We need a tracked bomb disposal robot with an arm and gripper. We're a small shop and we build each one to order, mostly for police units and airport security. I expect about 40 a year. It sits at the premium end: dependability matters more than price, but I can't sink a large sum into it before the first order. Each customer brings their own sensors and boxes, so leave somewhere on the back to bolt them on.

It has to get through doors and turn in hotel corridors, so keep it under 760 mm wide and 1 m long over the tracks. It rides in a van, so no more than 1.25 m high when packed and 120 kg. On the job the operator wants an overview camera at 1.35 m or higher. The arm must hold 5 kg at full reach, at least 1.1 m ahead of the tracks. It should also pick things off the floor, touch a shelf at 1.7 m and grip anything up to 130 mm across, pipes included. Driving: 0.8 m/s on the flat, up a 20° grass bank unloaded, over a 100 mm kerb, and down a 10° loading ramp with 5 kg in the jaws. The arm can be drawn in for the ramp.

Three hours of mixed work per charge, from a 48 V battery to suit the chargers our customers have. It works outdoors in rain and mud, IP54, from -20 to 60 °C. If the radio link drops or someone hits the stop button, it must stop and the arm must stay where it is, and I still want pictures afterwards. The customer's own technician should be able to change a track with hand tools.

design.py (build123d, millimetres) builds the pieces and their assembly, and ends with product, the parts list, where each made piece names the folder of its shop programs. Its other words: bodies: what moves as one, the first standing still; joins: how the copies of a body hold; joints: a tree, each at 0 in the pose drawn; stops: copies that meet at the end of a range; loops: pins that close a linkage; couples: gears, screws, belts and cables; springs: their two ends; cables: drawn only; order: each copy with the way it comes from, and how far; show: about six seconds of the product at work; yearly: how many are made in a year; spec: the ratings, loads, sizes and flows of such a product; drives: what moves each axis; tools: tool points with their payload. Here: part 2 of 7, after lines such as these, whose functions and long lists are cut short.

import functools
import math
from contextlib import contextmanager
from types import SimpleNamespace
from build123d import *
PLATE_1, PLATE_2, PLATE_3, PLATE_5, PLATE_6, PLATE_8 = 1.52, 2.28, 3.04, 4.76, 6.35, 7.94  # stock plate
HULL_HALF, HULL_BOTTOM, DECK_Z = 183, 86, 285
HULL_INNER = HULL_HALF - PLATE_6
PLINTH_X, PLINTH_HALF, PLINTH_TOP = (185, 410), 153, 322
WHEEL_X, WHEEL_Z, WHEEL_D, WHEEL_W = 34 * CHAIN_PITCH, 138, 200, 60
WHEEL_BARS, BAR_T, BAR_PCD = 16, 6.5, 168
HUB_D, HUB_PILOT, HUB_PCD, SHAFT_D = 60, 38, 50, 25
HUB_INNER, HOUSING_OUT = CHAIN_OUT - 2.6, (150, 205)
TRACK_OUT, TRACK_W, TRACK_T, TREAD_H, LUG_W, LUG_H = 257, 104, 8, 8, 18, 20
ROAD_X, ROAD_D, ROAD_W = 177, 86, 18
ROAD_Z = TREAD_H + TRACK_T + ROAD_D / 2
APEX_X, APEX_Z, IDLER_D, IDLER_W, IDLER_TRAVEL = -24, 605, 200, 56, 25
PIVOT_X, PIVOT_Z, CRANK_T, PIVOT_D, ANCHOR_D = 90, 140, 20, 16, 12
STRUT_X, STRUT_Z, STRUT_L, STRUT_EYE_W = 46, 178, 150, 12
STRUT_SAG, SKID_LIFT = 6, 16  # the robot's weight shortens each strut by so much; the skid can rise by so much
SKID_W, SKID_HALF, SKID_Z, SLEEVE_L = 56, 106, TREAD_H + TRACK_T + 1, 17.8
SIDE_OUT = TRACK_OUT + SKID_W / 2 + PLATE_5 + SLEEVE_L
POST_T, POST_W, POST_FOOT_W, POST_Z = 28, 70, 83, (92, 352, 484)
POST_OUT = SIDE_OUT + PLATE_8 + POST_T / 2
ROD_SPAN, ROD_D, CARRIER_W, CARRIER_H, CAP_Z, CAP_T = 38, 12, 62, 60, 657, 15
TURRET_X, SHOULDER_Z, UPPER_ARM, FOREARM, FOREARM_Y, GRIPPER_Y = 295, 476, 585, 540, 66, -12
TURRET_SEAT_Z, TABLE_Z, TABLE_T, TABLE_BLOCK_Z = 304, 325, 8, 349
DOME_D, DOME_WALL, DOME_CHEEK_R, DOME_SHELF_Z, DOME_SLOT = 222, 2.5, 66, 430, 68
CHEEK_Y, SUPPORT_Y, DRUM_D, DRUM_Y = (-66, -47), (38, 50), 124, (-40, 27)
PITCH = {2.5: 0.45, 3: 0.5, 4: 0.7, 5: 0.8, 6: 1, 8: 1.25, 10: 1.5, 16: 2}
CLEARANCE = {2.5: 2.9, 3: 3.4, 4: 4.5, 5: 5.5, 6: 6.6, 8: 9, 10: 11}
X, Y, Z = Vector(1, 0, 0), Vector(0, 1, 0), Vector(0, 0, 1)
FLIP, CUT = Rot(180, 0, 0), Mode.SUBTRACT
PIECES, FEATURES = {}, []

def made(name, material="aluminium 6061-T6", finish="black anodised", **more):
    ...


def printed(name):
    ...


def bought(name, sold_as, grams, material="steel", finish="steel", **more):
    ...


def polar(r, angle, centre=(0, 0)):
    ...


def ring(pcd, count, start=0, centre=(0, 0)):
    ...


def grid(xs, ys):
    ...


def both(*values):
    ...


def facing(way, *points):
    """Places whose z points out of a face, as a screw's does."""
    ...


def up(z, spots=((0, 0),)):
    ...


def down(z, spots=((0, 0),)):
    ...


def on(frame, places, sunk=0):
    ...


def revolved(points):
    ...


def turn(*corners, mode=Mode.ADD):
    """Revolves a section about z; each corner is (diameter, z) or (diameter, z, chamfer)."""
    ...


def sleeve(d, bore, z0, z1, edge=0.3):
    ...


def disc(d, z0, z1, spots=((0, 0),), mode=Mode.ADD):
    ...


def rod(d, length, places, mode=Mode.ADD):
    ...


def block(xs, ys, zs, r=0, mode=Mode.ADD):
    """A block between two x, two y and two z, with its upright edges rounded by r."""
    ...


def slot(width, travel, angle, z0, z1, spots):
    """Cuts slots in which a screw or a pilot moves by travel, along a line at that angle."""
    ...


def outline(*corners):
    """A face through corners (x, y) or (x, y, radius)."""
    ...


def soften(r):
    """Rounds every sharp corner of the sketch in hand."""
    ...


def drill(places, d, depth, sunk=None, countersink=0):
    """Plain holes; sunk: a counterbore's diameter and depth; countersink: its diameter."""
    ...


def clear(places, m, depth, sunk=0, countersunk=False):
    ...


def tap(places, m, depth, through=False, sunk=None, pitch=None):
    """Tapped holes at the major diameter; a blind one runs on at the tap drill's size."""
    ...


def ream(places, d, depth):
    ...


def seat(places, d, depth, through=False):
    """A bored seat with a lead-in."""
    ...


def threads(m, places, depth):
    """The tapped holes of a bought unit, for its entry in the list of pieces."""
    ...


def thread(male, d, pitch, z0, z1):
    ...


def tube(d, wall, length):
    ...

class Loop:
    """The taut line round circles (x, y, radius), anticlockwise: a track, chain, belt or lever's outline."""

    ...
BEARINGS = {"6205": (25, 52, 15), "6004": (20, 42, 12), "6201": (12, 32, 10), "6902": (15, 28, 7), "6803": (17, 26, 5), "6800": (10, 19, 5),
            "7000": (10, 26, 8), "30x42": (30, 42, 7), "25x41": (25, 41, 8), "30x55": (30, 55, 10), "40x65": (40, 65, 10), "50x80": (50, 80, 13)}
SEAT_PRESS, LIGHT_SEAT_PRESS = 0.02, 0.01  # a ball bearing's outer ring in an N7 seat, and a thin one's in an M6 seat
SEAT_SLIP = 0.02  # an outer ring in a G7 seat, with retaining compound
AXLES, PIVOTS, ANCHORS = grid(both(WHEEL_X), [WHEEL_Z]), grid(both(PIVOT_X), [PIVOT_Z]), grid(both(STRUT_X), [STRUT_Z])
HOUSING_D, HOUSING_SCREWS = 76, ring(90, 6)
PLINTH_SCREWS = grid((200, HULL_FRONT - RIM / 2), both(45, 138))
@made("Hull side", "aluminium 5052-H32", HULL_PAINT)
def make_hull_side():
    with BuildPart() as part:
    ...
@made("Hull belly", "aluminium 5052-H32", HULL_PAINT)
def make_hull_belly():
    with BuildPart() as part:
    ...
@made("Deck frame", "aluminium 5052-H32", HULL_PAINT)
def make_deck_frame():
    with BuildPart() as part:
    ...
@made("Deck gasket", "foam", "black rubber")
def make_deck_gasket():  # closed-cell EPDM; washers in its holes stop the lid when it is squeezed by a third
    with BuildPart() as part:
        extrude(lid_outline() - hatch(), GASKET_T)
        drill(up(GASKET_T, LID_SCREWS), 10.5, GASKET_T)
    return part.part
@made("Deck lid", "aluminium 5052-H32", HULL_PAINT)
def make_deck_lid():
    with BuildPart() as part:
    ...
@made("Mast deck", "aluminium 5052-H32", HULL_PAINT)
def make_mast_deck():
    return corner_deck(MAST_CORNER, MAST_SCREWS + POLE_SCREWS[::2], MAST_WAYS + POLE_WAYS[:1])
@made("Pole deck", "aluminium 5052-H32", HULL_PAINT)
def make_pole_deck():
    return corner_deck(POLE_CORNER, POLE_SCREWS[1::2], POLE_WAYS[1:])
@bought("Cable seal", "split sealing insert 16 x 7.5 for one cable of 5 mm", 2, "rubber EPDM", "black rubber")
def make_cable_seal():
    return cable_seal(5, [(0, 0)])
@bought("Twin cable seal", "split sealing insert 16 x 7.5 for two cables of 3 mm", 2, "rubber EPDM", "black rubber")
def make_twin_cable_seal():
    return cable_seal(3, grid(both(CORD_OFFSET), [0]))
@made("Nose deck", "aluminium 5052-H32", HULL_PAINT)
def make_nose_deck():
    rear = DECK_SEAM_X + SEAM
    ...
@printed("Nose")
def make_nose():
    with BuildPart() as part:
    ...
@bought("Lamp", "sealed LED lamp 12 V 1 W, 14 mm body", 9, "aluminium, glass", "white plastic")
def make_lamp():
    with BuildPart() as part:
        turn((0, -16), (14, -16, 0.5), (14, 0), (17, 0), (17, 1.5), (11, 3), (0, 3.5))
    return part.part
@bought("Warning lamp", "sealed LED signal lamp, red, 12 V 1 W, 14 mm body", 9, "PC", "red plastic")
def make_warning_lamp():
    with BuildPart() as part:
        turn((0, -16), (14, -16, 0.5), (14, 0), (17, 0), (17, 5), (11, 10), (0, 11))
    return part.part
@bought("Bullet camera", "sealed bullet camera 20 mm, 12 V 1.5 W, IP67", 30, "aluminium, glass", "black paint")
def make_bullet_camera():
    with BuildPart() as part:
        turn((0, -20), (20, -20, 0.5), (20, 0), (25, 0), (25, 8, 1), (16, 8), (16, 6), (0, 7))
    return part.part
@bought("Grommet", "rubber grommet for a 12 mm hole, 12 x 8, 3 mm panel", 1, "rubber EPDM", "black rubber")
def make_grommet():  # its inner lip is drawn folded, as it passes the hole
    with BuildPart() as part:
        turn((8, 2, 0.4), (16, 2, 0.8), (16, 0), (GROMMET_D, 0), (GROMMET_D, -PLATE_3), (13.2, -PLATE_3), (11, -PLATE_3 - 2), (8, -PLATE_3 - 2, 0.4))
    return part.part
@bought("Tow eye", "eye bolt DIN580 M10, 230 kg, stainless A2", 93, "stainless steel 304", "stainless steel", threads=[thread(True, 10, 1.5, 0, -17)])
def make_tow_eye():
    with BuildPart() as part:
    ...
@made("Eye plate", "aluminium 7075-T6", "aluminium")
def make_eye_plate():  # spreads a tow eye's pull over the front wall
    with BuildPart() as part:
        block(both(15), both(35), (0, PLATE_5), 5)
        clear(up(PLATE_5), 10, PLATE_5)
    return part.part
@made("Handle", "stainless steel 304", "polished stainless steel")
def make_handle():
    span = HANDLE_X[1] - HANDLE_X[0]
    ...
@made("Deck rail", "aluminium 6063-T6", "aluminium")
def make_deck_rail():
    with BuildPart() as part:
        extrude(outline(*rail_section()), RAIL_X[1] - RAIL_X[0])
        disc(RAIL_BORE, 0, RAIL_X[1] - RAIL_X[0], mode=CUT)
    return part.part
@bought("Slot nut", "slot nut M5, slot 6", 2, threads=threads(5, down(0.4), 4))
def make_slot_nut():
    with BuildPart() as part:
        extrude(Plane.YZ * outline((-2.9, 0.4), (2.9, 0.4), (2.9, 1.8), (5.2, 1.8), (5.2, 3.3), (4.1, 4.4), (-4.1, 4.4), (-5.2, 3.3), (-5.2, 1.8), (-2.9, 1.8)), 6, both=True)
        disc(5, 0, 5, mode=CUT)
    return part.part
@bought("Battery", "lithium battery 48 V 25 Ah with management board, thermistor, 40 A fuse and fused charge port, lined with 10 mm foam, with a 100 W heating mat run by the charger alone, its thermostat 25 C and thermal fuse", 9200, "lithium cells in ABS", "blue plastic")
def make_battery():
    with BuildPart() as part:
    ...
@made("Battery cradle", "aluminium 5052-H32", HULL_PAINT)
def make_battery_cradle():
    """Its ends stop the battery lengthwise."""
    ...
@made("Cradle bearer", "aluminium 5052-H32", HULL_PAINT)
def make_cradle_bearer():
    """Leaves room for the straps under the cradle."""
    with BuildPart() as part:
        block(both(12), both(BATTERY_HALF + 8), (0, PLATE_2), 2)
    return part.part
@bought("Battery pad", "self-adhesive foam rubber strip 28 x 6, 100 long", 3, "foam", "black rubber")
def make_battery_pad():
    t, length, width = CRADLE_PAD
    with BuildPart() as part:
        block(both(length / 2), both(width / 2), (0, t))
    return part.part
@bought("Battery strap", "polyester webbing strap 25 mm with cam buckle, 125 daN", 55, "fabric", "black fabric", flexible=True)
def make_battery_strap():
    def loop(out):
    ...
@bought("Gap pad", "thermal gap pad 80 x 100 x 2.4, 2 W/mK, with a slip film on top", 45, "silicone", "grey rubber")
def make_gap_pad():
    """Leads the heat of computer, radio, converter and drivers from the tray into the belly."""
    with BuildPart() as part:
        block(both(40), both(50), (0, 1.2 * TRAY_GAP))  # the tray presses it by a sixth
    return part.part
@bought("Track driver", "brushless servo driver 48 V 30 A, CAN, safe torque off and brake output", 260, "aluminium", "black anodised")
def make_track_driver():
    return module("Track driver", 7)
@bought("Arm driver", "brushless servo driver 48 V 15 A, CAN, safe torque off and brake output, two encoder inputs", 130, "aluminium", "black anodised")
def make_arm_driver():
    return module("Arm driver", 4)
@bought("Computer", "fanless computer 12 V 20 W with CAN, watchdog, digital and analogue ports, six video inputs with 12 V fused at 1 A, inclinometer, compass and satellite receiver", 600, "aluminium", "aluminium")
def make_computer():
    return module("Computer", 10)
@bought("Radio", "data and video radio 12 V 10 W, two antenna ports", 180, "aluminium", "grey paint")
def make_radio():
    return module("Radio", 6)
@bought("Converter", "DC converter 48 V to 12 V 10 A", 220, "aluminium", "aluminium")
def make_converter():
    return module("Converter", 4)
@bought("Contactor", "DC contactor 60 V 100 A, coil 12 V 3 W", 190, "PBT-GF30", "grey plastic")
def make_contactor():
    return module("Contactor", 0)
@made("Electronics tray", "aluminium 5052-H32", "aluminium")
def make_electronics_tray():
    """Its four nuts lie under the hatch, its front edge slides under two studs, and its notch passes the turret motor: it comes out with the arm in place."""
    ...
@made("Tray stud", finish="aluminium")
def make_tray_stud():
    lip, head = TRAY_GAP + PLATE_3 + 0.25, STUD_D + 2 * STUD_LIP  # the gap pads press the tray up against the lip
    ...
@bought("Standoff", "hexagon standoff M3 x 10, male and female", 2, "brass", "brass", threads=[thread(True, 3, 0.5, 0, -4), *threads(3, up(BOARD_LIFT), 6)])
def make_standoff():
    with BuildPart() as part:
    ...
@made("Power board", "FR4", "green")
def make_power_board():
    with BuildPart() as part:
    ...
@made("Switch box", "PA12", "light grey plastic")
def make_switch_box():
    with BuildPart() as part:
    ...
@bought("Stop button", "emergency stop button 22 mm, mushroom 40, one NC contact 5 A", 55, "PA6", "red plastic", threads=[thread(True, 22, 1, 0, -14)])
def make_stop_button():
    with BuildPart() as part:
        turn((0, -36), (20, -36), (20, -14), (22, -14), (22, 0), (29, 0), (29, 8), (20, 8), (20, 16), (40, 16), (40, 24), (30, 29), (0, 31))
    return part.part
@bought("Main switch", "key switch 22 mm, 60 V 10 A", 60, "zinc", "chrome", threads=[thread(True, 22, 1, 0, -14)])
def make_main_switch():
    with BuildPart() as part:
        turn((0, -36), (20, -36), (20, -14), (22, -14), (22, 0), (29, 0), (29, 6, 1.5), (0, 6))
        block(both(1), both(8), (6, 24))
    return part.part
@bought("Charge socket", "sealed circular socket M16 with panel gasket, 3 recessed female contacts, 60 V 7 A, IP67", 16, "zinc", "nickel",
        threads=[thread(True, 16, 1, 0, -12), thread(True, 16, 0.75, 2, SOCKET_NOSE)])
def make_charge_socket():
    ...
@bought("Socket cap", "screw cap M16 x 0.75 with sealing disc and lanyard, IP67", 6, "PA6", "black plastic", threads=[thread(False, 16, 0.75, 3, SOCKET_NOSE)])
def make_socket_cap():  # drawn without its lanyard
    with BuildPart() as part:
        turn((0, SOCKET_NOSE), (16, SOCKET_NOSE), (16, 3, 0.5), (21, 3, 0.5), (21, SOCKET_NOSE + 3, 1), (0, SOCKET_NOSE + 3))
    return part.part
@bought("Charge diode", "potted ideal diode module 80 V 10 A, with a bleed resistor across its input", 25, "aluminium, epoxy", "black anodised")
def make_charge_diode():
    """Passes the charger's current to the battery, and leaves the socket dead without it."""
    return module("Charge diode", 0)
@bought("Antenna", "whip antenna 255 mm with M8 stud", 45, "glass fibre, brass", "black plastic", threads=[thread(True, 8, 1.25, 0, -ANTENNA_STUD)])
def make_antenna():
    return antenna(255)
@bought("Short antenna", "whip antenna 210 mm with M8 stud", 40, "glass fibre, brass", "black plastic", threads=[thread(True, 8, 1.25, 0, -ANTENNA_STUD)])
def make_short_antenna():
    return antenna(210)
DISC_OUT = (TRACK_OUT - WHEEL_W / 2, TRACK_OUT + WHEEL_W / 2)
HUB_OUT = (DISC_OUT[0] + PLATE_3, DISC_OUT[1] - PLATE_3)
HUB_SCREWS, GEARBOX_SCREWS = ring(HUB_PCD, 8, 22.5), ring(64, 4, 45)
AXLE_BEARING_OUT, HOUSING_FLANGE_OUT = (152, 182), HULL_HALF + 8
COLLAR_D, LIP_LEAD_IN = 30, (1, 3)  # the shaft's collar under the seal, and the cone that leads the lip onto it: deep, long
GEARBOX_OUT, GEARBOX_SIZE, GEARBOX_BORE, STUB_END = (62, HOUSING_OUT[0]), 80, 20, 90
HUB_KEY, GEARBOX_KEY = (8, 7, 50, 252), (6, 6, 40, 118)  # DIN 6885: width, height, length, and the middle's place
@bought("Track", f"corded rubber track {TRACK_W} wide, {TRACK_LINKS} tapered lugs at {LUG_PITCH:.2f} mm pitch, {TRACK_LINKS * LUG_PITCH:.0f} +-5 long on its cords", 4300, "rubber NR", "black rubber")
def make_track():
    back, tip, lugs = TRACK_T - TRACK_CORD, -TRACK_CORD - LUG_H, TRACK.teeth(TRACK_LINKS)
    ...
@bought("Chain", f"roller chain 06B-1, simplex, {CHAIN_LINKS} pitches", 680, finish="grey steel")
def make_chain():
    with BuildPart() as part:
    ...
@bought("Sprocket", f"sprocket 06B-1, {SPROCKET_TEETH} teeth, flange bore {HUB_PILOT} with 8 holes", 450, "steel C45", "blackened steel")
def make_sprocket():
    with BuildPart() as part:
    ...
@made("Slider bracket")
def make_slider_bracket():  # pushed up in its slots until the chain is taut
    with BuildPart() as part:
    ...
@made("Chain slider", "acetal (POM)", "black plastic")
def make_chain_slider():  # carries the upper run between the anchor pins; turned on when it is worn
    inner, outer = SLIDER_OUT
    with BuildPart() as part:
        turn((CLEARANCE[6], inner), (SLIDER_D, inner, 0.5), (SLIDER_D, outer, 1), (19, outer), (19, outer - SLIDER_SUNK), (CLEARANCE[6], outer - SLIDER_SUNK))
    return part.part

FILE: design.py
def axle_housing(driven):
    inner, outer = HOUSING_OUT
    d, w = BEARINGS["6205"][1] - SEAT_PRESS, BEARINGS["6205"][2]
    barrel = HOUSING_D if driven else 62  # the gearbox's screws run through the driven one
    pilot = [] if driven else [(barrel, HULL_INNER), (HOUSING_D, HULL_INNER, 1)]
    with BuildPart() as part:
        turn((d, inner, 0.5), (barrel, inner, 1), *pilot, (HOUSING_D, HULL_HALF), (102, HULL_HALF), (102, HOUSING_FLANGE_OUT, 1), (barrel, HOUSING_FLANGE_OUT), (barrel, outer, 1),
             (d, outer, 0.5), (d, AXLE_BEARING_OUT[1]), (46, AXLE_BEARING_OUT[1]), (46, AXLE_BEARING_OUT[0] + w), (d, AXLE_BEARING_OUT[0] + w))
        clear(up(HOUSING_FLANGE_OUT, HOUSING_SCREWS), 6, HOUSING_FLANGE_OUT - HULL_HALF)
        if driven:
            clear(up(outer, GEARBOX_SCREWS), 5, outer - inner, sunk=15)
    return part.part


@made("Drive housing")
def make_drive_housing():
    return axle_housing(True)


@made("Axle housing")
def make_axle_housing():
    return axle_housing(False)


def keyway(key, d):
    """A keyseat in the +x side of a shaft of diameter d, 0.57 of the key's height deep."""
    _, h, _, z = key
    floor = d / 2 - round(0.57 * h * 2) / 2
    return Plane(origin=(floor, 0, z), x_dir=Z, z_dir=X).location


def cut_keyway(key, d):
    FEATURES.append({"kind": "keyway", "at": keyway(key, d), "w": key[0], "length": key[2], "top": d / 2})
    with Locations(keyway(key, d)):
        add(Solid.extrude(Loop(*[(x, 0, key[0] / 2) for x in both((key[2] - key[0]) / 2)]).face(), Z * key[1]), mode=CUT)


def wheel_shaft(driven):
    groove, collar, end = AXLE_BEARING_OUT[0], AXLE_BEARING_OUT[1] + BEARINGS["6205"][2], DISC_OUT[1] - 0.5
    stub = [(0, STUB_END), (GEARBOX_BORE - 0.02, STUB_END, 1), (GEARBOX_BORE - 0.02, groove - 5)] if driven else [(0, groove - 5)]
    with BuildPart() as part:
        turn(*stub, (SHAFT_D, groove - 5, 0.8), (SHAFT_D, groove - 1.3), (23.9, groove - 1.3), (23.9, groove), (SHAFT_D, groove), (SHAFT_D, collar),
             (COLLAR_D, collar, 0.5), (COLLAR_D, HUB_INNER - LIP_LEAD_IN[1]), (COLLAR_D - 2 * LIP_LEAD_IN[0], HUB_INNER), (SHAFT_D - 0.02, HUB_INNER), (SHAFT_D - 0.02, end, 1), (0, end))
        tap(up(end), 10, 20)
        cut_keyway(HUB_KEY, SHAFT_D)
        if driven:
            cut_keyway(GEARBOX_KEY, GEARBOX_BORE)
    return part.part


@made("Drive shaft", "alloy steel 42CrMo4", "blackened steel")
def make_drive_shaft():
    return wheel_shaft(True)


@made("Front shaft", "alloy steel 42CrMo4", "blackened steel")
def make_front_shaft():
    return wheel_shaft(False)


@bought("Shaft seal", "shaft seal 30 x 52 x 7, NBR", 14, "rubber NBR", "black rubber")
def make_shaft_seal():
    with BuildPart() as part:
        turn((49, 0), (52, 0), (52, 7, 0.5), (32, 7), (30, 3), (30, 2), (34, 2), (35, 5), (49, 5))
    return part.part


DRIVE_UNIT = "brushless gear motor 48 V 500 W, 40 N m at its right-angle gearbox of 30 to 1, with encoder and spring brake"


@bought("Track motor", DRIVE_UNIT, 4600, "aluminium, steel", "grey paint", threads=threads(5, up(GEARBOX_OUT[1], GEARBOX_SCREWS), 12))
def make_track_motor():
    half, middle = GEARBOX_SIZE / 2, sum(GEARBOX_OUT) / 2
    with BuildPart() as part:
        block(both(half), both(half), GEARBOX_OUT, 8)
        rod(GEARBOX_SIZE, 125, facing(X, (half, 0, middle)))
        rod(68, 170, facing(X, (half, 0, middle)))  # brake and encoder
        disc(35.2, *GEARBOX_OUT, mode=CUT)
        disc(44.2, middle - 10.1, middle + 10.1, mode=CUT)
        drill(up(GEARBOX_OUT[1], GEARBOX_SCREWS) + down(GEARBOX_OUT[0], GEARBOX_SCREWS), 5, 12)
    return part.part


PIECES["Track motor"]["threads"] += threads(5, down(GEARBOX_OUT[0], GEARBOX_SCREWS), 12)  # either face can be the mounting face


@bought("Track motor output", DRIVE_UNIT, 400)
def make_track_motor_output():
    with BuildPart() as part:
        sleeve(35, GEARBOX_BORE, GEARBOX_OUT[0] + 3, AXLE_BEARING_OUT[0] - 5, 0.5)
        sleeve(44, 30, *[sum(GEARBOX_OUT) / 2 + dz for dz in both(10)])  # its gear wheel, between the gearbox's own bearings
        block((0, 12.8), both(GEARBOX_KEY[0] / 2), (STUB_END, GEARBOX_OUT[1]), mode=CUT)
    return part.part


HUB_KEYWAY_TO, HUB_FLANGE_T = 15.8, 13


@made("Wheel hub", "aluminium 7075-T6", "aluminium")
def make_wheel_hub():
    pilot, waist = HUB_PILOT - 0.05, (HUB_OUT[0] + HUB_FLANGE_T, HUB_OUT[1] - HUB_FLANGE_T)
    with BuildPart() as part:
        turn((SHAFT_D, HUB_INNER, 0.5), (pilot, HUB_INNER, 0.5), (pilot, HUB_OUT[0]), (HUB_D, HUB_OUT[0], 0.5), (HUB_D, waist[0], 0.5), (42, waist[0]), (42, waist[1]),
             (HUB_D, waist[1], 0.5), (HUB_D, HUB_OUT[1], 0.5), (pilot, HUB_OUT[1]), (pilot, DISC_OUT[1], 0.5), (SHAFT_D, DISC_OUT[1], 0.5))
        block((0, HUB_KEYWAY_TO), both(HUB_KEY[0] / 2), (HUB_INNER, DISC_OUT[1]), mode=CUT)
        tap(up(HUB_OUT[1], HUB_SCREWS) + down(HUB_OUT[0], HUB_SCREWS), 5, HUB_FLANGE_T, through=True)
    return part.part


BAR_SCREWS = ring(BAR_PCD, WHEEL_BARS)
CORE_T, LUG_WAY_W, CORE_FLANGE_D, CORE_FLANGE_T = HUB_OUT[1] - TRACK_OUT, LUG_W + 4, 184, 4
CORE_GAP = 0.5  # between the halves, each on its own disc, for the nylon's swelling


def wheel_disc():
    disc(WHEEL_D, 0, PLATE_3)
    disc(HUB_PILOT + 0.2, 0, PLATE_3, mode=CUT)
    clear(up(PLATE_3, HUB_SCREWS), 5, PLATE_3)


@made("Inner wheel disc")
def make_inner_wheel_disc():
    with BuildPart() as part:
        wheel_disc()
        clear(down(0, BAR_SCREWS[::2]), 3, PLATE_3, countersunk=True)
        drill(up(PLATE_3, ring(116, 8, 22.5)), 34, PLATE_3)
    return part.part


@made("Outer wheel disc")
def make_outer_wheel_disc():
    with BuildPart() as part:
        wheel_disc()
        clear(up(PLATE_3, BAR_SCREWS), 3, PLATE_3, countersunk=True)
    return part.part


@made("Wheel core", "PA6", "black plastic")
def make_wheel_core():
    """Half of the drum between the discs. The track's lugs engage its bars, and run between the flanges of the two halves."""
    root, tip = WHEEL_D / 2 - LUG_H - 4, WHEEL_D / 2
    with BuildPart() as part:
        for floor, corner, z, t in ((root, 8.5, CORE_GAP / 2, CORE_T - CORE_GAP / 2), (CORE_FLANGE_D / 2, 5.2, LUG_WAY_W / 2, CORE_FLANGE_T)):
            with BuildSketch(Plane.XY.offset(z)):
                Circle(floor)
                with PolarLocations(tip / 2, WHEEL_BARS):
                    Rectangle(tip, BAR_T)
                fillet([v for v in vertices() if math.hypot(v.X, v.Y) < floor + 1 and abs(v.Y) > 1], corner)
                fillet([v for v in vertices() if math.hypot(v.X, v.Y) > tip], 2.5)
            extrude(amount=t)
        disc(2 * root - 6, 0, CORE_T - 2.5, mode=CUT)
        disc(HUB_D + 0.3, 0, CORE_T, mode=CUT)
        tap(up(CORE_T, BAR_SCREWS), 3, 9)
    return part.part


@made("Hub cap", "stainless steel 304", "stainless steel")
def make_hub_cap():
    with BuildPart() as part:
        disc(HUB_D, 0, PLATE_2)
        clear(up(PLATE_2, HUB_SCREWS), 5, PLATE_2)
        clear(up(PLATE_2), 10, PLATE_2)
    return part.part


GUIDE_OUT = (TRACK_OUT - SKID_W / 2 - PLATE_5, TRACK_OUT + SKID_W / 2)
ANCHOR_SHOULDER, SPIGOT_OUT, SPIGOT_PRESS = TRACK_OUT - STRUT_EYE_W / 2 - 0.2, HULL_INNER + 0.35, 0.05


@made("Pivot pin", "steel C45", "blackened steel")
def make_pivot_pin():
    with BuildPart() as part:
        turn((0, SPIGOT_OUT), (PIVOT_D + SPIGOT_PRESS, SPIGOT_OUT, 0.5), (PIVOT_D + SPIGOT_PRESS, HULL_HALF), (28, HULL_HALF, 0.5), (28, HULL_HALF + 4, 0.5), (22, HULL_HALF + 4), (22, GUIDE_OUT[0], 0.5),
             (PIVOT_D - 0.04, GUIDE_OUT[0]), (PIVOT_D - 0.04, SIDE_OUT - 0.1, 0.8), (0, SIDE_OUT - 0.1))
        tap(down(SPIGOT_OUT), 10, 25)
        tap(up(SIDE_OUT - 0.1), 8, 21)
    return part.part


@made("Pivot sleeve")
def make_pivot_sleeve():
    with BuildPart() as part:
        sleeve(22, PIVOT_D + 0.1, 0, SLEEVE_L)
    return part.part


@made("Anchor pin", "alloy steel 42CrMo4", "blackened steel")
def make_anchor_pin():
    with BuildPart() as part:
        turn((0, SPIGOT_OUT), (ANCHOR_D + SPIGOT_PRESS, SPIGOT_OUT, 0.5), (ANCHOR_D + SPIGOT_PRESS, HULL_HALF), (24, HULL_HALF, 0.5), (24, HULL_HALF + 4, 0.5), (15.5, HULL_HALF + 4), (15.5, ANCHOR_SHOULDER, 0.5),
             (ANCHOR_D - 0.1, ANCHOR_SHOULDER), (ANCHOR_D - 0.1, SIDE_OUT - 0.1, 0.5), (0, SIDE_OUT - 0.1))
        tap(down(SPIGOT_OUT), 8, 20)
        tap(up(SIDE_OUT - 0.1), 6, 14)
    return part.part


@made("Anchor sleeve")
def make_anchor_sleeve():
    with BuildPart() as part:
        sleeve(15.5, ANCHOR_D, 2 * TRACK_OUT - ANCHOR_SHOULDER, SIDE_OUT, 0.2)
    return part.part


STRUT_RIDE = STRUT_L - STRUT_SAG
CRANK_AXLE, CRANK_EYE = (ROAD_X - PIVOT_X, ROAD_Z - PIVOT_Z), (STRUT_X + STRUT_RIDE - PIVOT_X, STRUT_Z - PIVOT_Z)
FORK_FLOOR, ROAD_AXLE_D = 20, 16


@made("Bell crank")
def make_bell_crank():
    with BuildPart() as part:
        with BuildSketch():
            add(Loop((0, -4.5, 18), (*CRANK_AXLE, 16), (CRANK_EYE[0], -4, 10)).face())  # low at the hub, where the strut passes on rebound
            add(Loop((CRANK_EYE[0], -4, 10), (*CRANK_EYE, 10)).face())
            soften(7)
        extrude(amount=CRANK_T / 2, both=True)
        block((CRANK_EYE[0] - 20, CRANK_EYE[0] + 20), (FORK_FLOOR, 60), both(STRUT_EYE_W / 2 + 0.3), mode=CUT)
        seat(up(CRANK_T / 2), 20, CRANK_T, through=True)
        ream(up(CRANK_T / 2, [CRANK_AXLE]), ROAD_AXLE_D, CRANK_T)
        ream(up(CRANK_T / 2, [CRANK_EYE]), 8, CRANK_T)
    return part.part


ROAD_WEB, ROAD_BOSS_D = 4, 42
ROAD_HALF = LUG_W / 2 + 4.5 + ROAD_W  # to the wheels' outer faces


@made("Road axle", "steel C45", "blackened steel")
def make_road_axle():
    bore, _, w = BEARINGS["6201"]
    half = [(ROAD_AXLE_D + 0.045, ROAD_HALF - w, 0.4), (bore, ROAD_HALF - w), (bore, ROAD_HALF), (9, ROAD_HALF), (9, ROAD_HALF + 1.1), (bore, ROAD_HALF + 1.1), (bore, ROAD_HALF + 2.6, 0.4), (0, ROAD_HALF + 2.6)]
    with BuildPart() as part:
        turn(*[(c[0], -c[1], *c[2:]) for c in half[::-1]], *half)
    return part.part


@made("Road wheel")
def make_road_wheel():
    d, w = BEARINGS["6201"][1] + SEAT_SLIP, BEARINGS["6201"][2]  # retaining compound holds the bearing when the wheel is warm
    with BuildPart() as part:
        turn((26, -w - 3, 0.3), (ROAD_D - 11, -w - 3), (ROAD_D - 11, -ROAD_W, 0.5), (ROAD_D, -ROAD_W, 2), (ROAD_D, 0, 2), (d, 0, 0.5), (d, -w), (26, -w))
        with BuildSketch(Plane.XY.offset(-ROAD_WEB)):  # relieved on its inner face
            Circle(ROAD_D / 2 - 6)
            Circle(ROAD_BOSS_D / 2, mode=CUT)
        extrude(amount=-ROAD_W, mode=CUT)
    return part.part


def crank_angle(strut):
    """The angle at the crank's pivot between the two eyes of a strut of that length."""
    anchor, eye = math.hypot(PIVOT_X - STRUT_X, PIVOT_Z - STRUT_Z), math.hypot(*CRANK_EYE)
    return math.degrees(math.acos((anchor ** 2 + eye ** 2 - strut ** 2) / (2 * anchor * eye)))


STRUT_STROKE, STRUT_SPACER_L, BUMPER_L, BUMPER_GIVE = 25, 15, 5, 1.5
STRUT = f"coil-over damper, {STRUT_L} mm between eyes, stroke {STRUT_STROKE}"
STRUT_SEATS, STRUT_PISTON, STRUT_NOSE, STRUT_D, COLLAR_H = (55, 130), (82, 92), 98, 22, 7  # from the fixed eye, at full length
STRUT_SPRING_L = STRUT_SEATS[1] - STRUT_SAG - STRUT_SEATS[0]
STRUT_TRAVEL = STRUT_SEATS[1] - STRUT_SAG - STRUT_SPACER_L - BUMPER_L + BUMPER_GIVE - STRUT_NOSE
CRANK_SWING = [crank_angle(STRUT_RIDE) - crank_angle(length) for length in (STRUT_L, STRUT_RIDE - STRUT_TRAVEL)]  # the road wheels drop 14 and rise 17
# As fitted, the springs just carry the standing robot and the track's pull: 200 N on each rear pair of road wheels, 385 N on each front pair.
STRUT_SPRING = {"wire": 5, "outer": 33, "active_coils": 5, "free_length": 77}
FRONT_STRUT_SPRING = {"wire": 5.6, "outer": 35, "active_coils": 6.5, "free_length": 83.5}


def strut_eye(z, bore):
    with Locations(Pos(0, 0, z) * Rot(90, 0, 0)):
        Cylinder(9, STRUT_EYE_W)
        Cylinder(bore / 2, 30, mode=CUT)


@bought("Strut body", STRUT, 85, "aluminium, steel", "chrome", threads=[thread(True, STRUT_D, 1, 16, 80)])
def make_strut_body():
    with BuildPart() as part:
        turn((0, 7), (11, 7), (11, 13), (STRUT_D, 16), (STRUT_D, STRUT_NOSE, 1), (8.1, STRUT_NOSE), (8.1, STRUT_PISTON[1]), (16.1, STRUT_PISTON[1]),
             (16.1, STRUT_PISTON[0] - STRUT_STROKE), (0, STRUT_PISTON[0] - STRUT_STROKE))
        strut_eye(0, ANCHOR_D)
    return part.part


@bought("Strut rod", STRUT, 55, finish="chrome")
def make_strut_rod():
    with BuildPart() as part:
        turn((0, STRUT_PISTON[0]), (16, STRUT_PISTON[0]), (16, STRUT_PISTON[1]), (8, STRUT_PISTON[1]), (8, STRUT_SEATS[1]), (34, STRUT_SEATS[1]), (34, STRUT_SEATS[1] + 4, 1),
             (11, STRUT_SEATS[1] + 4), (11, STRUT_L - 6), (0, STRUT_L - 6))
        strut_eye(STRUT_L, 8)
    return part.part


@bought("Travel spacer", f"clip-on travel spacer {STRUT_SPACER_L} long for an 8 mm damper rod", 4, "PA6", "white plastic")
def make_travel_spacer():  # keeps the road wheels off the big wheels
    with BuildPart() as part:
        sleeve(20, 8, -STRUT_SPACER_L, 0)
        block((0, 11), both(3.6), (-STRUT_SPACER_L, 0), mode=CUT)
    return part.part


@bought("Bump stop", f"slit rubber bump stop 20 x {BUMPER_L} for an 8 mm damper rod, 90 Shore A", 2, "rubber NBR", "black rubber")
def make_bump_stop():
    with BuildPart() as part:
        sleeve(20, 8, -BUMPER_L, 0, 0.5)
        block((0, 11), both(2.5), (-BUMPER_L, 0), mode=CUT)
    return part.part


@bought("Strut collar", "preload collar M22 x 1 for a coil-over damper", 10, "aluminium", "chrome", threads=[thread(False, STRUT_D, 1, -COLLAR_H, 0)])
def make_strut_collar():
    with BuildPart() as part:
        sleeve(34, STRUT_D, -COLLAR_H, 0, 0.5)
    return part.part


def coil(spring, length):
    with BuildPart() as part:
        disc(spring["outer"], 0, length)
        disc(spring["outer"] - 2 * spring["wire"], 0, length, mode=CUT)
    return part.part


@made("Strut spring", "spring steel", "black paint")
def make_strut_spring():
    return coil(STRUT_SPRING, STRUT_SPRING_L)


@made("Front strut spring", "spring steel", "black paint")
def make_front_strut_spring():
    return coil(FRONT_STRUT_SPRING, STRUT_SPRING_L)


SKID_SCREWS = [(x, SKID_Z + 11) for x in (-72, -24, 0, 24, 72)] + [(x, SKID_Z + 22) for x in both(94)]
SKID_SMALL_SCREWS = grid(both(48), [SKID_Z + 9])
SKID_TOP = 62


def skid_outline(lift):
    return [(-SKID_HALF, SKID_Z + 12 + lift, 8), (-76, SKID_Z + lift, 40), (76, SKID_Z + lift, 40), (SKID_HALF, SKID_Z + 12 + lift, 8)]


@made("Guide plate")
def make_guide_plate():
    """It hangs on the pivot pins by slots: the skid lies on the track and guides it, and rises with it while the springs carry the hull."""
    ear = [(SKID_HALF, PIVOT_Z + 16, 15), (PIVOT_X - 16, PIVOT_Z + 16, 15), (PIVOT_X - 16, SKID_TOP, 8)]
    with BuildPart() as part:
        extrude(outline(*skid_outline(1), *ear, *[(-x, z, r) for x, z, r in ear[::-1]]), PLATE_5)
        slot(PIVOT_D + 0.2, SKID_LIFT - 0.2, 90, 0, PLATE_5, [(x, z - SKID_LIFT / 2) for x, z in PIVOTS])
        clear(up(PLATE_5, SKID_SCREWS), 6, PLATE_5)
        clear(up(PLATE_5, SKID_SMALL_SCREWS), 4, PLATE_5)
    return part.part


SKID_GROOVE_Z = SKID_Z + LUG_H + 2


@made("Skid", "acetal (POM)", "black plastic")
def make_skid():
    runner = (SKID_W - LUG_WAY_W) / 2
    with BuildPart() as part:
        extrude(outline(*skid_outline(0), (SKID_HALF, SKID_TOP - 12, 4), (-SKID_HALF, SKID_TOP - 12, 4)), SKID_W / 2, both=True)
        block(both(SKID_HALF), (0, SKID_GROOVE_Z), both(LUG_WAY_W / 2), mode=CUT)
        tap(up(SKID_W / 2, SKID_SCREWS) + down(-SKID_W / 2, SKID_SCREWS[2::2]), 6, runner - 1.5)
        tap(up(SKID_W / 2, SKID_SMALL_SCREWS), 4, 12.5)
    return part.part


POST_SCREWS, ROD_THREAD = grid(both(14), (106, 172)), 16


@made("Side plate")
def make_side_plate():
    with BuildPart() as part:
        extrude(Loop(*[(x, z, 52) for x, z in PIVOTS]).face(), PLATE_8)
        clear(up(PLATE_8, PIVOTS), 8, PLATE_8, countersunk=True)
        clear(up(PLATE_8, ANCHORS), 6, PLATE_8, countersunk=True)
        tap(up(PLATE_8, POST_SCREWS), 8, PLATE_8, through=True)
    return part.part


def post(hand):
    """hand: 1 for the right post, whose x points forward, -1 for the left one."""
    rear, (bottom, step, top) = APEX_X - POST_W / 2, POST_Z
    corners = [(rear, bottom, 4), (rear + POST_FOOT_W, bottom, 4), (rear + POST_FOOT_W, step, 4), (rear + POST_W, step + 10, 8), (rear + POST_W, top, 2), (rear, top, 2)]
    with BuildPart() as part:
        extrude(outline(*[(hand * x, z, r) for x, z, r in corners]), POST_T / 2, both=True)
        for zs, width in (((120, 158), POST_FOOT_W), ((195, 340), POST_FOOT_W), ((348, 444), POST_W)):  # lightening pockets on the inner face
            block([hand * (rear + dx) for dx in (7, width - 7)], zs, (-POST_T / 2, POST_T / 2 - 4), 10, CUT)
        clear(up(POST_T / 2, POST_SCREWS), 8, POST_T, sunk=8.5)
        tap(facing(Y, *[(hand * (APEX_X + dx), top, 0) for dx in both(ROD_SPAN / 2)]), ROD_THREAD, 25)
    return part.part


@made("Right post")
def make_right_post():
    return post(1)


@made("Left post")
def make_left_post():
    return post(-1)


CARRIER_BOTTOM, ROD_BOTTOM, THIN_NUT_H, WASHER_T = APEX_Z - CARRIER_H / 2, POST_Z[2] - 22, 8, 3
SPRING_SEAT_Z = POST_Z[2] + 2 * THIN_NUT_H + WASHER_T
ROD_SHOULDER_Z, ROD_RUN_D, ROD_BUSH = SPRING_SEAT_Z + 5, ROD_D - 0.1, (ROD_D, 14, 15)
GUIDE_Z, GUIDE_D = (ROD_SHOULDER_Z + IDLER_TRAVEL, CARRIER_BOTTOM + CARRIER_H + 8), 16
TENSION_SPRING = {"wire": 3.2, "outer": 24, "active_coils": 10, "free_length": 91}

@made("Guide rod", "alloy steel 42CrMo4", "nickel", threads=[thread(True, ROD_THREAD, PITCH[ROD_THREAD], ROD_BOTTOM, ROD_SHOULDER_Z)])
def make_guide_rod():
    with BuildPart() as part:
        turn((0, ROD_BOTTOM), (ROD_THREAD, ROD_BOTTOM, 1.4), (ROD_THREAD, ROD_SHOULDER_Z, 0.3), (ROD_RUN_D, ROD_SHOULDER_Z), (ROD_RUN_D, CAP_Z, 0.5), (0, CAP_Z))
        tap(up(CAP_Z), 6, 14)
    return part.part


@made("Guide sleeve", "stainless steel 303", "stainless steel")
def make_guide_sleeve():  # reaches down inside the spring, and sets the bushes far enough apart for the overhung idler
    (low, high), (bore, d, length) = GUIDE_Z, ROD_BUSH
    with BuildPart() as part:
        turn((d, low, 0.3), (GUIDE_D + 1, low, 0.5), (GUIDE_D + 1, CARRIER_BOTTOM), (GUIDE_D + SPIGOT_PRESS, CARRIER_BOTTOM), (GUIDE_D + SPIGOT_PRESS, high, 0.4),
             (d, high, 0.3), (d, high - length), (bore + 0.5, high - length), (bore + 0.5, low + length), (d, low + length))
    return part.part


@made("Tension spring", "spring steel", "zinc steel")
def make_tension_spring():
    return coil(TENSION_SPRING, CARRIER_BOTTOM - SPRING_SEAT_Z)


RODS = grid(both(ROD_SPAN / 2), [0])


@made("Idler carrier")
def make_idler_carrier():
    with BuildPart() as part:
        block(both(CARRIER_W / 2), both(POST_T / 2), both(CARRIER_H / 2), 2)
        ream(up(CARRIER_H / 2, RODS), GUIDE_D, CARRIER_H)
        seat(facing(Y, (0, POST_T / 2, 0)), 16, POST_T - 3)
    return part.part


@made("Rod cap", finish="aluminium")
def make_rod_cap():
    with BuildPart() as part:
        block(both(33), both(POST_T / 2 - 2), (0, CAP_T), 4)
        clear(up(CAP_T, RODS), 6, CAP_T, sunk=6.5)
        tap(up(CAP_T), 8, CAP_T, through=True)  # an M8 x 70 jack screw in here holds the idler down while a track is changed
    return part.part


IDLER_BEARING_HALF, IDLER_HUB_D, IDLER_FLANGE_D, IDLER_WEB, VANES = 22, 52, 71, 20, 18
IDLER_SCREWS = ring(62, 6)


@made("Idler axle", "steel C45", "blackened steel")
def make_idler_axle():
    carrier, bore = POST_OUT - POST_T / 2 - TRACK_OUT, BEARINGS["6004"][0]
    with BuildPart() as part:
        turn((0, 0.3 - IDLER_BEARING_HALF), (bore, 0.3 - IDLER_BEARING_HALF, 0.8), (bore, IDLER_BEARING_HALF), (25, IDLER_BEARING_HALF, 0.3), (25, carrier, 0.3),
             (16.05, carrier), (16.05, carrier + POST_T - 4, 0.8), (0, carrier + POST_T - 4))
        tap(down(0.3 - IDLER_BEARING_HALF), 8, 16)
    return part.part


@made("Idler spacer", "stainless steel 303", "stainless steel")
def make_idler_spacer():  # between the bearings' inner rings
    with BuildPart() as part:
        sleeve(25, BEARINGS["6004"][0] + 0.2, *both(IDLER_BEARING_HALF - BEARINGS["6004"][2]))
    return part.part


@made("Idler hub")
def make_idler_hub():
    _, d, w = BEARINGS["6004"]
    half, inner, d = IDLER_BEARING_HALF, IDLER_BEARING_HALF - w, d - SEAT_PRESS
    with BuildPart() as part:
        turn((d, -half, 0.5), (IDLER_FLANGE_D, -half, 1.5), (IDLER_FLANGE_D, -IDLER_WEB / 2), (IDLER_HUB_D - 0.05, -IDLER_WEB / 2), (IDLER_HUB_D - 0.05, half, 0.8),
             (d, half, 0.5), (d, inner), (36, inner), (36, -inner), (d, -inner))
        tap(down(-half, IDLER_SCREWS), 4, half - IDLER_WEB / 2, through=True)
    return part.part


@made("Apex idler", "PA6", "black plastic")
def make_apex_idler():
    half, groove = IDLER_W / 2, LUG_WAY_W / 2
    side = [(IDLER_HUB_D, IDLER_WEB / 2, 0.5), (120, IDLER_WEB / 2), (126, half - 3), (150, half), (180, half), (IDLER_D, half - 3), (IDLER_D, groove, 1), (IDLER_D - 2 * LUG_H - 6, groove)]
    with BuildPart() as part:
        turn(*side, *[(c[0], -c[1], *c[2:]) for c in side[::-1]])
        with BuildSketch():  # swept slots between the vanes, as wide as a cutter that reaches them
            with PolarLocations(0, VANES):
                add(Loop((*polar(42, 0), 3.6), (*polar(54, 17), 4)).face())
        extrude(amount=IDLER_WEB / 2, both=True, mode=CUT)
        clear(up(IDLER_WEB / 2, IDLER_SCREWS), 4, IDLER_WEB)
    return part.part

# ---------------------------------------------------------------- belts and servo motors

HTD_5M = SimpleNamespace(pitch=5, width=9, land=0.57, back=1.2, depth=2.1, flange=(2.5, 1))  # flange: height, thickness
GT_3M = SimpleNamespace(pitch=3, width=6, land=0.38, back=0.9, depth=1.3, flange=(2, 0.6))
MOTOR_TEETH, BELT_TRAVEL = 20, 4  # a motor moves so far in its slots, and its pulley has no flanges: the belt slides on from the side


def pitch_r(teeth, form):
    return teeth * form.pitch / (2 * math.pi)


def belt_loop(teeth, belt_teeth, motor_teeth=MOTOR_TEETH, form=HTD_5M):
    """The belt from a pulley at the origin to the motor's, which lies along +x as far as the belt allows."""
    apart = 100
    for _ in range(12):
        loop = Loop((0, 0, pitch_r(teeth, form)), (apart, 0, pitch_r(motor_teeth, form)))
        apart += (belt_teeth * form.pitch - loop.length) / 2
    return loop


TURRET_TEETH, TURRET_BELT_TEETH, SHOULDER_TEETH, SHOULDER_BELT_TEETH = 40, 72, 60, 84
TURRET_BELT, SHOULDER_BELT = belt_loop(TURRET_TEETH, TURRET_BELT_TEETH), belt_loop(SHOULDER_TEETH, SHOULDER_BELT_TEETH)


def belt(loop, count, form=HTD_5M):
    root, tip, reach = 0.28 * form.pitch, 0.12 * form.pitch, form.land + form.depth - 0.27
    with BuildPart() as part:
        with BuildSketch():
            add(loop.face(form.back))
            add(loop.face(-form.land), mode=CUT)
            with Locations(*loop.teeth(count)):
                add(outline((0, -root), (0, root), (-reach, tip), (-reach, -tip)))
        extrude(amount=form.width / 2, both=True)
    return part.part


def pulley_rim(teeth, form=HTD_5M, flanged=True):
    """Teeth and flanges, centred on z = 0."""
    r, half, (high, t) = pitch_r(teeth, form) - form.land, form.width / 2 + 0.5, form.flange
    mouth, floor = (r + 0.2 * form.pitch, 0.4 * form.pitch), (r - form.depth, 0.16 * form.pitch)
    gap = outline(mouth, floor, (floor[0], -floor[1]), (mouth[0], -mouth[1]))
    extrude(Face(Wire.make_circle(r)) - [Rot(0, 0, 360 * k / teeth) * gap for k in range(teeth)], half if flanged else half + t, both=True)
    if flanged:
        for z in both(half):
            disc(2 * (r + high), z, z + math.copysign(t, z))


@bought("Turret belt", "timing belt HTD 5M, 9 wide, 360 long", 13, "rubber CR", "black rubber")
def make_turret_belt():
    return belt(TURRET_BELT, TURRET_BELT_TEETH)


@bought("Shoulder belt", "timing belt HTD 5M, 9 wide, 420 long", 15, "rubber CR", "black rubber")
def make_shoulder_belt():
    return belt(SHOULDER_BELT, SHOULDER_BELT_TEETH)


@bought("Motor pulley", "timing pulley HTD 5M without flanges, 20 teeth, 9 mm belt, bore 11, keyway", 22, "aluminium", "aluminium")
def make_motor_pulley():
    with BuildPart() as part:
        pulley_rim(MOTOR_TEETH, flanged=False)
        disc(11, -6, 6, mode=CUT)
        block((0, 7.3), both(2), (-6, 6), mode=CUT)
    return part.part


INPUT_SCREWS, TURRET_BELT_Z = ring(35.5, 6), TURRET_SEAT_Z - 33.5 - 6


@bought("Turret pulley", "timing pulley HTD 5M, 40 teeth, 9 mm belt, flange bore 29 with 6 holes", 75, "aluminium", "aluminium")
def make_turret_pulley():
    with BuildPart() as part:
        pulley_rim(TURRET_TEETH)
        disc(50, 6, 9)
        disc(42, 6, 9, mode=CUT)
        disc(29, -6, 6, mode=CUT)
        clear(down(-6, INPUT_SCREWS), 3, 12)
    return part.part


SHOULDER_BELT_Y = CHEEK_Y[0] - 8
PULLEY_KEY = (5, 5, 10, SHOULDER_BELT_Y + 0.5)


@bought("Shoulder pulley", "timing pulley HTD 5M, 60 teeth, 9 mm belt, bore 15, keyway", 190, "aluminium", "aluminium")
def make_shoulder_pulley():
    with BuildPart() as part:
        pulley_rim(SHOULDER_TEETH)
        disc(19, 6, 8)
        disc(15, -6, 8, mode=CUT)
        block((0, 9.8), both(PULLEY_KEY[0] / 2), (-6, 7), mode=CUT)
        block((0, 9.8), both(PULLEY_KEY[0] / 2), (6, 8), mode=CUT)
    return part.part


SERVO, SERVO_SCREWS, SERVO_L, SERVO_REACH = "brushless servo motor 48 V 200 W 0.64 N m, 60 mm flange, multi-turn absolute encoder, 1.3 N m spring brake", ring(70, 4, 45), 110, CHEEK_Y[1] - SHOULDER_BELT_Y


@bought("Servo motor", SERVO, 1200, "aluminium, steel", "black paint", threads=threads(5, up(0, SERVO_SCREWS), 10))
def make_servo_motor():
    with BuildPart() as part:
        block(both(30), both(30), (-76, 0), 3)
        block(both(28), both(28), (-SERVO_L, -76), 9)  # brake and encoder
        disc(50, 0, 3)
        disc(14.1, -60, 3, mode=CUT)
        drill(up(0, SERVO_SCREWS), 5, 10)
    return part.part


@bought("Servo shaft", SERVO, 85)
def make_servo_shaft():
    with BuildPart() as part:
        turn((0, -60), (14, -60), (14, SERVO_REACH - 6), (10.97, SERVO_REACH - 6), (10.97, SERVO_REACH + 6, 0.5), (0, SERVO_REACH + 6))
        block((0, 7), both(2), (SERVO_REACH - 5, SERVO_REACH + 5))
    return part.part


# ---------------------------------------------------------------- turret; z is the height over the floor

TURRET_GEAR = "hollow-shaft strain wave reducer size 25, hat type, 100 to 1, 67 N m, with crossed roller output bearing for 258 N m of tilt, 1500 N m static"
GEAR_FLANGE_SCREWS, GEAR_OUTPUT_SCREWS = ring(102, 12), ring(57, 12)
TURRET_MOTOR_AT, TURRET_MOTOR_Z = polar(TURRET_BELT.circles[1][0], -90), TURRET_BELT_Z - SERVO_REACH
MOTOR_POSTS = [(x, TURRET_MOTOR_AT[1] + y) for x, y in grid(both(42), both(24))]
MOTOR_POST_L = DECK_Z - TURRET_MOTOR_Z - PLATE_5
WARNING_LAMP_AT = (-97, -95)
CAPSULE_D, CAPSULE_FLATS, CAPSULE_L, CAPSULE_STUB = 25, 22, 70, 14  # the turret's slip ring
TURRET_RANGE, STOP_R, STOP_ANGLE, STOP_PIN, STOP_GROOVE = 160, 82, 145, (8, 20), (17, 5)  # pin: diameter, length; groove: width, depth
STOP_SEAT = STOP_PIN[1] - STOP_GROOVE[1]


@made("Turret plinth")
def make_turret_plinth():
    xs, screws = [x - TURRET_X for x in PLINTH_X], [(x - TURRET_X, y) for x, y in PLINTH_SCREWS]
    with BuildPart() as part:
        block(xs, both(PLINTH_HALF), (DECK_Z, PLINTH_TOP), 6)
        with BuildSketch(Plane.XY.offset(DECK_Z)):  # pockets from below
            add(outline(*[(x, y, 8.5) for x, y in ((xs[0] + 5, 62), (xs[1] - 5, 62), (xs[1] - 5, 125), (75, 125), (75, PLINTH_HALF - 4), (-80, PLINTH_HALF - 4), (-80, 125), (xs[0] + 5, 125))]))
            add(outline((-32, -66, 9), (32, -66, 9), (32, 6 - PLINTH_HALF, 9), (-32, 6 - PLINTH_HALF, 9)))
            add(outline((xs[0] + 5, -60, 9), (-52, -60, 9), (-52, -125, 9), (xs[0] + 5, -125, 9)))
            add(outline((xs[1] - 5, -60, 9), (52, -60, 9), (52, -125, 9), (xs[1] - 5, -125, 9)))
            for x0, x1 in ((xs[0] + 5, -68), (68, xs[1] - 5)):
                add(outline((x0, -32, 9), (x1, -32, 9), (x1, 32, 9), (x0, 32, 9)))
        extrude(amount=PLINTH_TOP - DECK_Z - 4, mode=CUT)
        disc(120, TURRET_SEAT_Z, PLINTH_TOP, mode=CUT)
        disc(120, DECK_Z, TURRET_SEAT_Z - 10, mode=CUT)
        seat(up(TURRET_SEAT_Z), 90, 10, through=True)
        tap(up(TURRET_SEAT_Z, GEAR_FLANGE_SCREWS), 4, 10, through=True)
        clear(up(PLINTH_TOP, screws), 8, PLINTH_TOP - DECK_Z, sunk=9)
        tap(down(DECK_Z, MOTOR_POSTS), 5, 14)
        drill(up(PLINTH_TOP, [WARNING_LAMP_AT]), 14.5, 4)
        seat(up(PLINTH_TOP, [polar(STOP_R, STOP_ANGLE)]), STOP_PIN[0], STOP_SEAT)  # the stop pin is shut in between this floor and the turntable
    return part.part


@bought("Turret gear housing", TURRET_GEAR, 1428, "alloy steel", "grey steel")
def make_turret_gear_housing():
    with BuildPart() as part:
        turn((42.4, -27.5), (90, -27.5, 1), (90, 0), (115, 0, 0.5), (115, 9, 0.5), (90, 9), (90, 18, 1), (76.4, 18), (76.4, 4), (42.4, 4))
        clear(up(9, GEAR_FLANGE_SCREWS), 4, 9)
    return part.part


@bought("Turret gear output", TURRET_GEAR, 420, "bearing steel", "bright steel", threads=threads(4, up(TABLE_Z - TURRET_SEAT_Z, GEAR_OUTPUT_SCREWS), 9))
def make_turret_gear_output():  # on its own crossed roller bearing
    with BuildPart() as part:
        sleeve(76, 35.4, 4.2, TABLE_Z - TURRET_SEAT_Z, 0.5)
        drill(up(TABLE_Z - TURRET_SEAT_Z, GEAR_OUTPUT_SCREWS), 4, 9)
    return part.part


@bought("Turret gear input", TURRET_GEAR, 200, "alloy steel", "bright steel", threads=threads(3, down(-33.5, INPUT_SCREWS), 6))
def make_turret_gear_input():
    with BuildPart() as part:
        turn((29, -33.5), (42, -33.5, 0.5), (42, 3.8), (35, 3.8), (35, 20), (29, 20))
        drill(down(-33.5, INPUT_SCREWS), 3, 6)
    return part.part


@made("Motor plate", finish="aluminium")
def make_motor_plate():
    """The window in its tongue keeps the slip ring's case from turning, and lets it float."""
    middle = -TURRET_MOTOR_AT[1]
    half = [(50, -34, 6), (50, 34, 6), (17, 34, 6), (17, middle + 22, 6)]
    with BuildPart() as part:
        extrude(outline(*half, *[(-x, y, r) for x, y, r in half[::-1]]), PLATE_5)
        block(both(CAPSULE_FLATS / 2 + 0.15), (40, middle + 16), (0, PLATE_5), 3, CUT)
        disc(50.3, 0, PLATE_5, mode=CUT)
        clear(up(PLATE_5, SERVO_SCREWS), 5, PLATE_5)
        slot(CLEARANCE[5], BELT_TRAVEL, 90, 0, PLATE_5, grid(both(42), both(24)))
    return part.part


@made("Motor post", finish="aluminium")
def make_motor_post():
    with BuildPart() as part:
        sleeve(12, 5.5, 0, MOTOR_POST_L)
    return part.part


TABLE_D, TURRET_WAY_D, TURRET_WAY_Z = DOME_D - 2 * DOME_WALL - 1, 25.4, (TABLE_Z - 72, TABLE_Z + TABLE_T + 12)
TURRET_WAY_WALL, CAPSULE_SCREW = 1.5, facing(X, (TURRET_WAY_D / 2, 0, CAPSULE_STUB / 2))
TURRET_CABLES = {6: (5, 0), 4: (-5, 3)}  # where each passes the seal, by its diameter
CHEEK_SCREW_Z, CHEEK_SCREW_X, TABLE_BLOCK_X = TABLE_Z + TABLE_T + 8, (42, 62), 74
LINER_Z, SUMP_X, SUMP_Z, LINER_LEG = (411.5, 413), -12, (402, 404.5), 5
LINER_SCREWS = facing(X, *[(TABLE_BLOCK_X, y, CHEEK_SCREW_Z) for y in both(11)])
DOME_SCREWS = [Rot(0, 0, angle) * facing(X, (DOME_D / 2, 0, TABLE_Z + TABLE_T / 2))[0] for angle in range(45, 360, 90)]


@made("Turntable")
def make_turntable():
    with BuildPart() as part:
        disc(TABLE_D, TABLE_Z - 2, TABLE_Z + TABLE_T)
        block(both(TABLE_BLOCK_X), (CHEEK_Y[1], SUPPORT_Y[0]), (TABLE_Z, TABLE_BLOCK_Z), 4)
        disc(70, TABLE_Z + TABLE_T, TABLE_BLOCK_Z, mode=CUT)
        block((-TABLE_BLOCK_X, 0), both(18), (TABLE_Z + TABLE_T, TABLE_BLOCK_Z), mode=CUT)  # drains the well
        slot(17, 20, 90, TABLE_Z - 2, TABLE_Z + TABLE_T, [(0, -110)])  # turned over each of the plinth's screws, so that the arm lifts off as one
        with BuildSketch(Plane.XY.offset(TABLE_Z - 2)):  # the stop pin's groove ends just past the turret's range
            SlotArc(CenterArc((0, 0), STOP_R, STOP_ANGLE - TURRET_RANGE, 2 * TURRET_RANGE), STOP_GROOVE[0])
        extrude(amount=STOP_GROOVE[1], mode=CUT)
        seat(down(TABLE_Z - 2), 76.05, 2)
        seat(up(TABLE_Z + TABLE_T), TURRET_WAY_D + 0.1, TABLE_T, through=True)
        clear(up(TABLE_Z + TABLE_T, GEAR_OUTPUT_SCREWS), 4, TABLE_T)
        tap(facing(-Y, *[(x, CHEEK_Y[1], CHEEK_SCREW_Z) for x in both(*CHEEK_SCREW_X)]) + facing(Y, *[(x, SUPPORT_Y[0], CHEEK_SCREW_Z) for x in CHEEK_SCREW_X]), 8, 18)
        tap(on(Pos(), DOME_SCREWS, DOME_WALL + 0.5) + LINER_SCREWS, 4, 10)
    return part.part


@made("Turret seal", "felt", "dark grey felt")
def make_turret_seal():  # greased; the turntable presses it by a third
    with BuildPart() as part:
        disc(140, 0, 1.5)
        disc(124, 0, 1.5, mode=CUT)
    return part.part


@made("Turret wire tube", finish="aluminium")
def make_turret_wire_tube():
    with BuildPart() as part:
        tube(TURRET_WAY_D, TURRET_WAY_WALL, TURRET_WAY_Z[1] - TURRET_WAY_Z[0])
        drill(CAPSULE_SCREW, 4.1, TURRET_WAY_WALL + 0.5)
    return part.part


CAPSULE = f"servo capsule slip ring {CAPSULE_D} x {CAPSULE_L}, 60 V, gold contacts, 5 ways of 10 A, 16 of 2 A for brake, encoders and CAN, one for video, leads with keyed plugs"


@bought("Turret slip ring", CAPSULE, 60, "aluminium", "black anodised")
def make_turret_slip_ring():
    with BuildPart() as part:
        turn((0, -CAPSULE_L), (CAPSULE_D, -CAPSULE_L, 3), (CAPSULE_D, -2, 0.5), (10.1, -2), (10.1, -7.9), (14.1, -7.9), (14.1, 9.9 - CAPSULE_L), (0, 9.9 - CAPSULE_L))
        block(both(CAPSULE_FLATS / 2), both(CAPSULE_D), (-CAPSULE_L, 0), mode=Mode.INTERSECT)
    return part.part


@bought("Turret slip ring rotor", CAPSULE, 30, "aluminium", "aluminium", threads=threads(4, on(Pos(), CAPSULE_SCREW, TURRET_WAY_WALL), 8 - TURRET_WAY_WALL))
def make_turret_slip_ring_rotor():  # hangs in the wire tube's lower end
    stub = TURRET_WAY_D - 2 * TURRET_WAY_WALL - 0.3
    with BuildPart() as part:
        turn((0, 10 - CAPSULE_L), (14, 10 - CAPSULE_L), (14, -8), (10, -8), (10, -1.5), (CAPSULE_D, -1.5), (CAPSULE_D, 0), (stub, 0), (stub, CAPSULE_STUB, 1), (0, CAPSULE_STUB))
        drill(CAPSULE_SCREW, 4, 8)
    return part.part


@bought("Turret cable seal", "split sealing insert 24.5 x 10 for cables of 6 and 4 mm", 5, "rubber EPDM", "black rubber")
def make_turret_cable_seal():  # the tube's bore squeezes it
    with BuildPart() as part:
        turn((0, -10), (24.5, -10, 1.5), (24.5, 0), (0, 0))
        for d, spot in TURRET_CABLES.items():
            disc(d, -10, 0, [spot], CUT)
    return part.part


# Rows of the dome: height, rear, half width, fullness. The scoop in front is cut afterwards.
DOME_ROWS = [(400, 111, 111, 2), (415, 111, 111, 2), (432, 111, 111, 2), (455, 109, 111, 2), (478, 103, 109, 2.1),
             (498, 94, 106, 2.25), (515, 81, 102, 2.5), (528, 66, 97, 2.8), (537, 48, 92, 3), (SHOULDER_Z + DOME_CHEEK_R, 26, 86, 3)]


def dome_body(wall):
    sections = []
    for z, rear, half, n in DOME_ROWS:
        rise = max(z - 455, 0) / (DOME_ROWS[-1][0] - 455)
        front = 111 - 45 * rise ** 2
        points = []
        for k in range(32):
            c, s = polar(1, 360 * (k + 0.5) / 32)
            points.append((((front if c > 0 else rear) - wall) * math.copysign(abs(c) ** (2 / n), c), (half - wall) * math.copysign(abs(s) ** (2 / n), s), z - wall * rise ** 3))
        sections.append(Wire([Edge.make_spline(points, periodic=True, parameters=list(range(33)))]))
    r = DOME_CHEEK_R - wall
    scoop = outline((r, DOME_SHELF_Z - wall, 24 + wall), (130, DOME_SHELF_Z - wall), (130, 560), (-5, 560), (-5, SHOULDER_Z + r + 0.2), (r, SHOULDER_Z + r + 0.2, r))
    skirt = Solid.extrude(Face(sections[0]), Z * (TABLE_Z - 2 - wall - DOME_ROWS[0][0]))
    return skirt + Solid.make_loft(sections) - Solid.extrude(Plane.XZ.offset(-130) * scoop, -Y * 260)


DOME_HATCH_Z, DOME_HATCH_T, LINER_X = 396, 3, (-96, 92)
SIGHT_D, SIGHT_HOLE = 4, [Pos(0, -85, SHOULDER_Z) * Rot(0, 45, 0) * Pos(0, 0, DOME_CHEEK_R)]  # over the shoulder's belt
DOME_HATCH_SCREW = facing(X, (DOME_D / 2, 0, (DOME_HATCH_Z + DOME_SHELF_Z) / 2))


def dome_front(outer, inner, half, z0, z1):
    """A piece of the ring between two radii, in front of the dome's slot."""
    return revolved([(inner, z0), (outer, z0), (outer, z1), (inner, z1)]).rotate(Axis.Z, 180) & Solid.make_box(DOME_D, 2 * half, z1 - z0, Plane((0, -half, z0)))


@printed("Turret dome")
def make_turret_dome():
    with BuildPart() as part:
        add(dome_body(0))
        add(dome_body(DOME_WALL), mode=CUT)
        extrude(Plane.YZ * outline((-DOME_SLOT / 2, DOME_SHELF_Z + 4, 4), (DOME_SLOT / 2, DOME_SHELF_Z + 4, 4), (DOME_SLOT / 2, 560), (-DOME_SLOT / 2, 560)), 130, both=True, mode=CUT)
        with BuildSketch(Plane.XY.offset(DOME_SHELF_Z - 8)):  # the slot runs on through the shelf
            Circle(DOME_D / 2 - DOME_WALL - 1.5)
            with Locations((DOME_D / 2, 0)):
                Rectangle(DOME_D, DOME_SLOT - 2, mode=Mode.INTERSECT)
        extrude(amount=30, mode=CUT)
        block((LINER_X[1], DOME_D), both(DOME_SLOT / 2 - 1), (DOME_HATCH_Z, DOME_SHELF_Z + 2), mode=CUT)
        drill(on(Pos(), DOME_SCREWS, -1), 4.5, DOME_WALL + 2)
        drill(on(Pos(), SIGHT_HOLE, -1), SIGHT_D, DOME_WALL + 2)
    return part.part


@bought("Dome plug", f"sealing plug for a {SIGHT_D} mm hole", 0.1, "TPE", "black plastic")
def make_dome_plug():
    return hole_plug(1, SIGHT_D, DOME_WALL)


@printed("Dome hatch")
def make_dome_hatch():
    """Comes off to clean the liner's sump."""
    with BuildPart() as part:
        add(dome_front(DOME_D / 2, DOME_D / 2 - DOME_HATCH_T, DOME_SLOT / 2 - 1.5, DOME_HATCH_Z + 0.5, DOME_SHELF_Z))
        clear(DOME_HATCH_SCREW, 3, DOME_HATCH_T + 1)
    return part.part
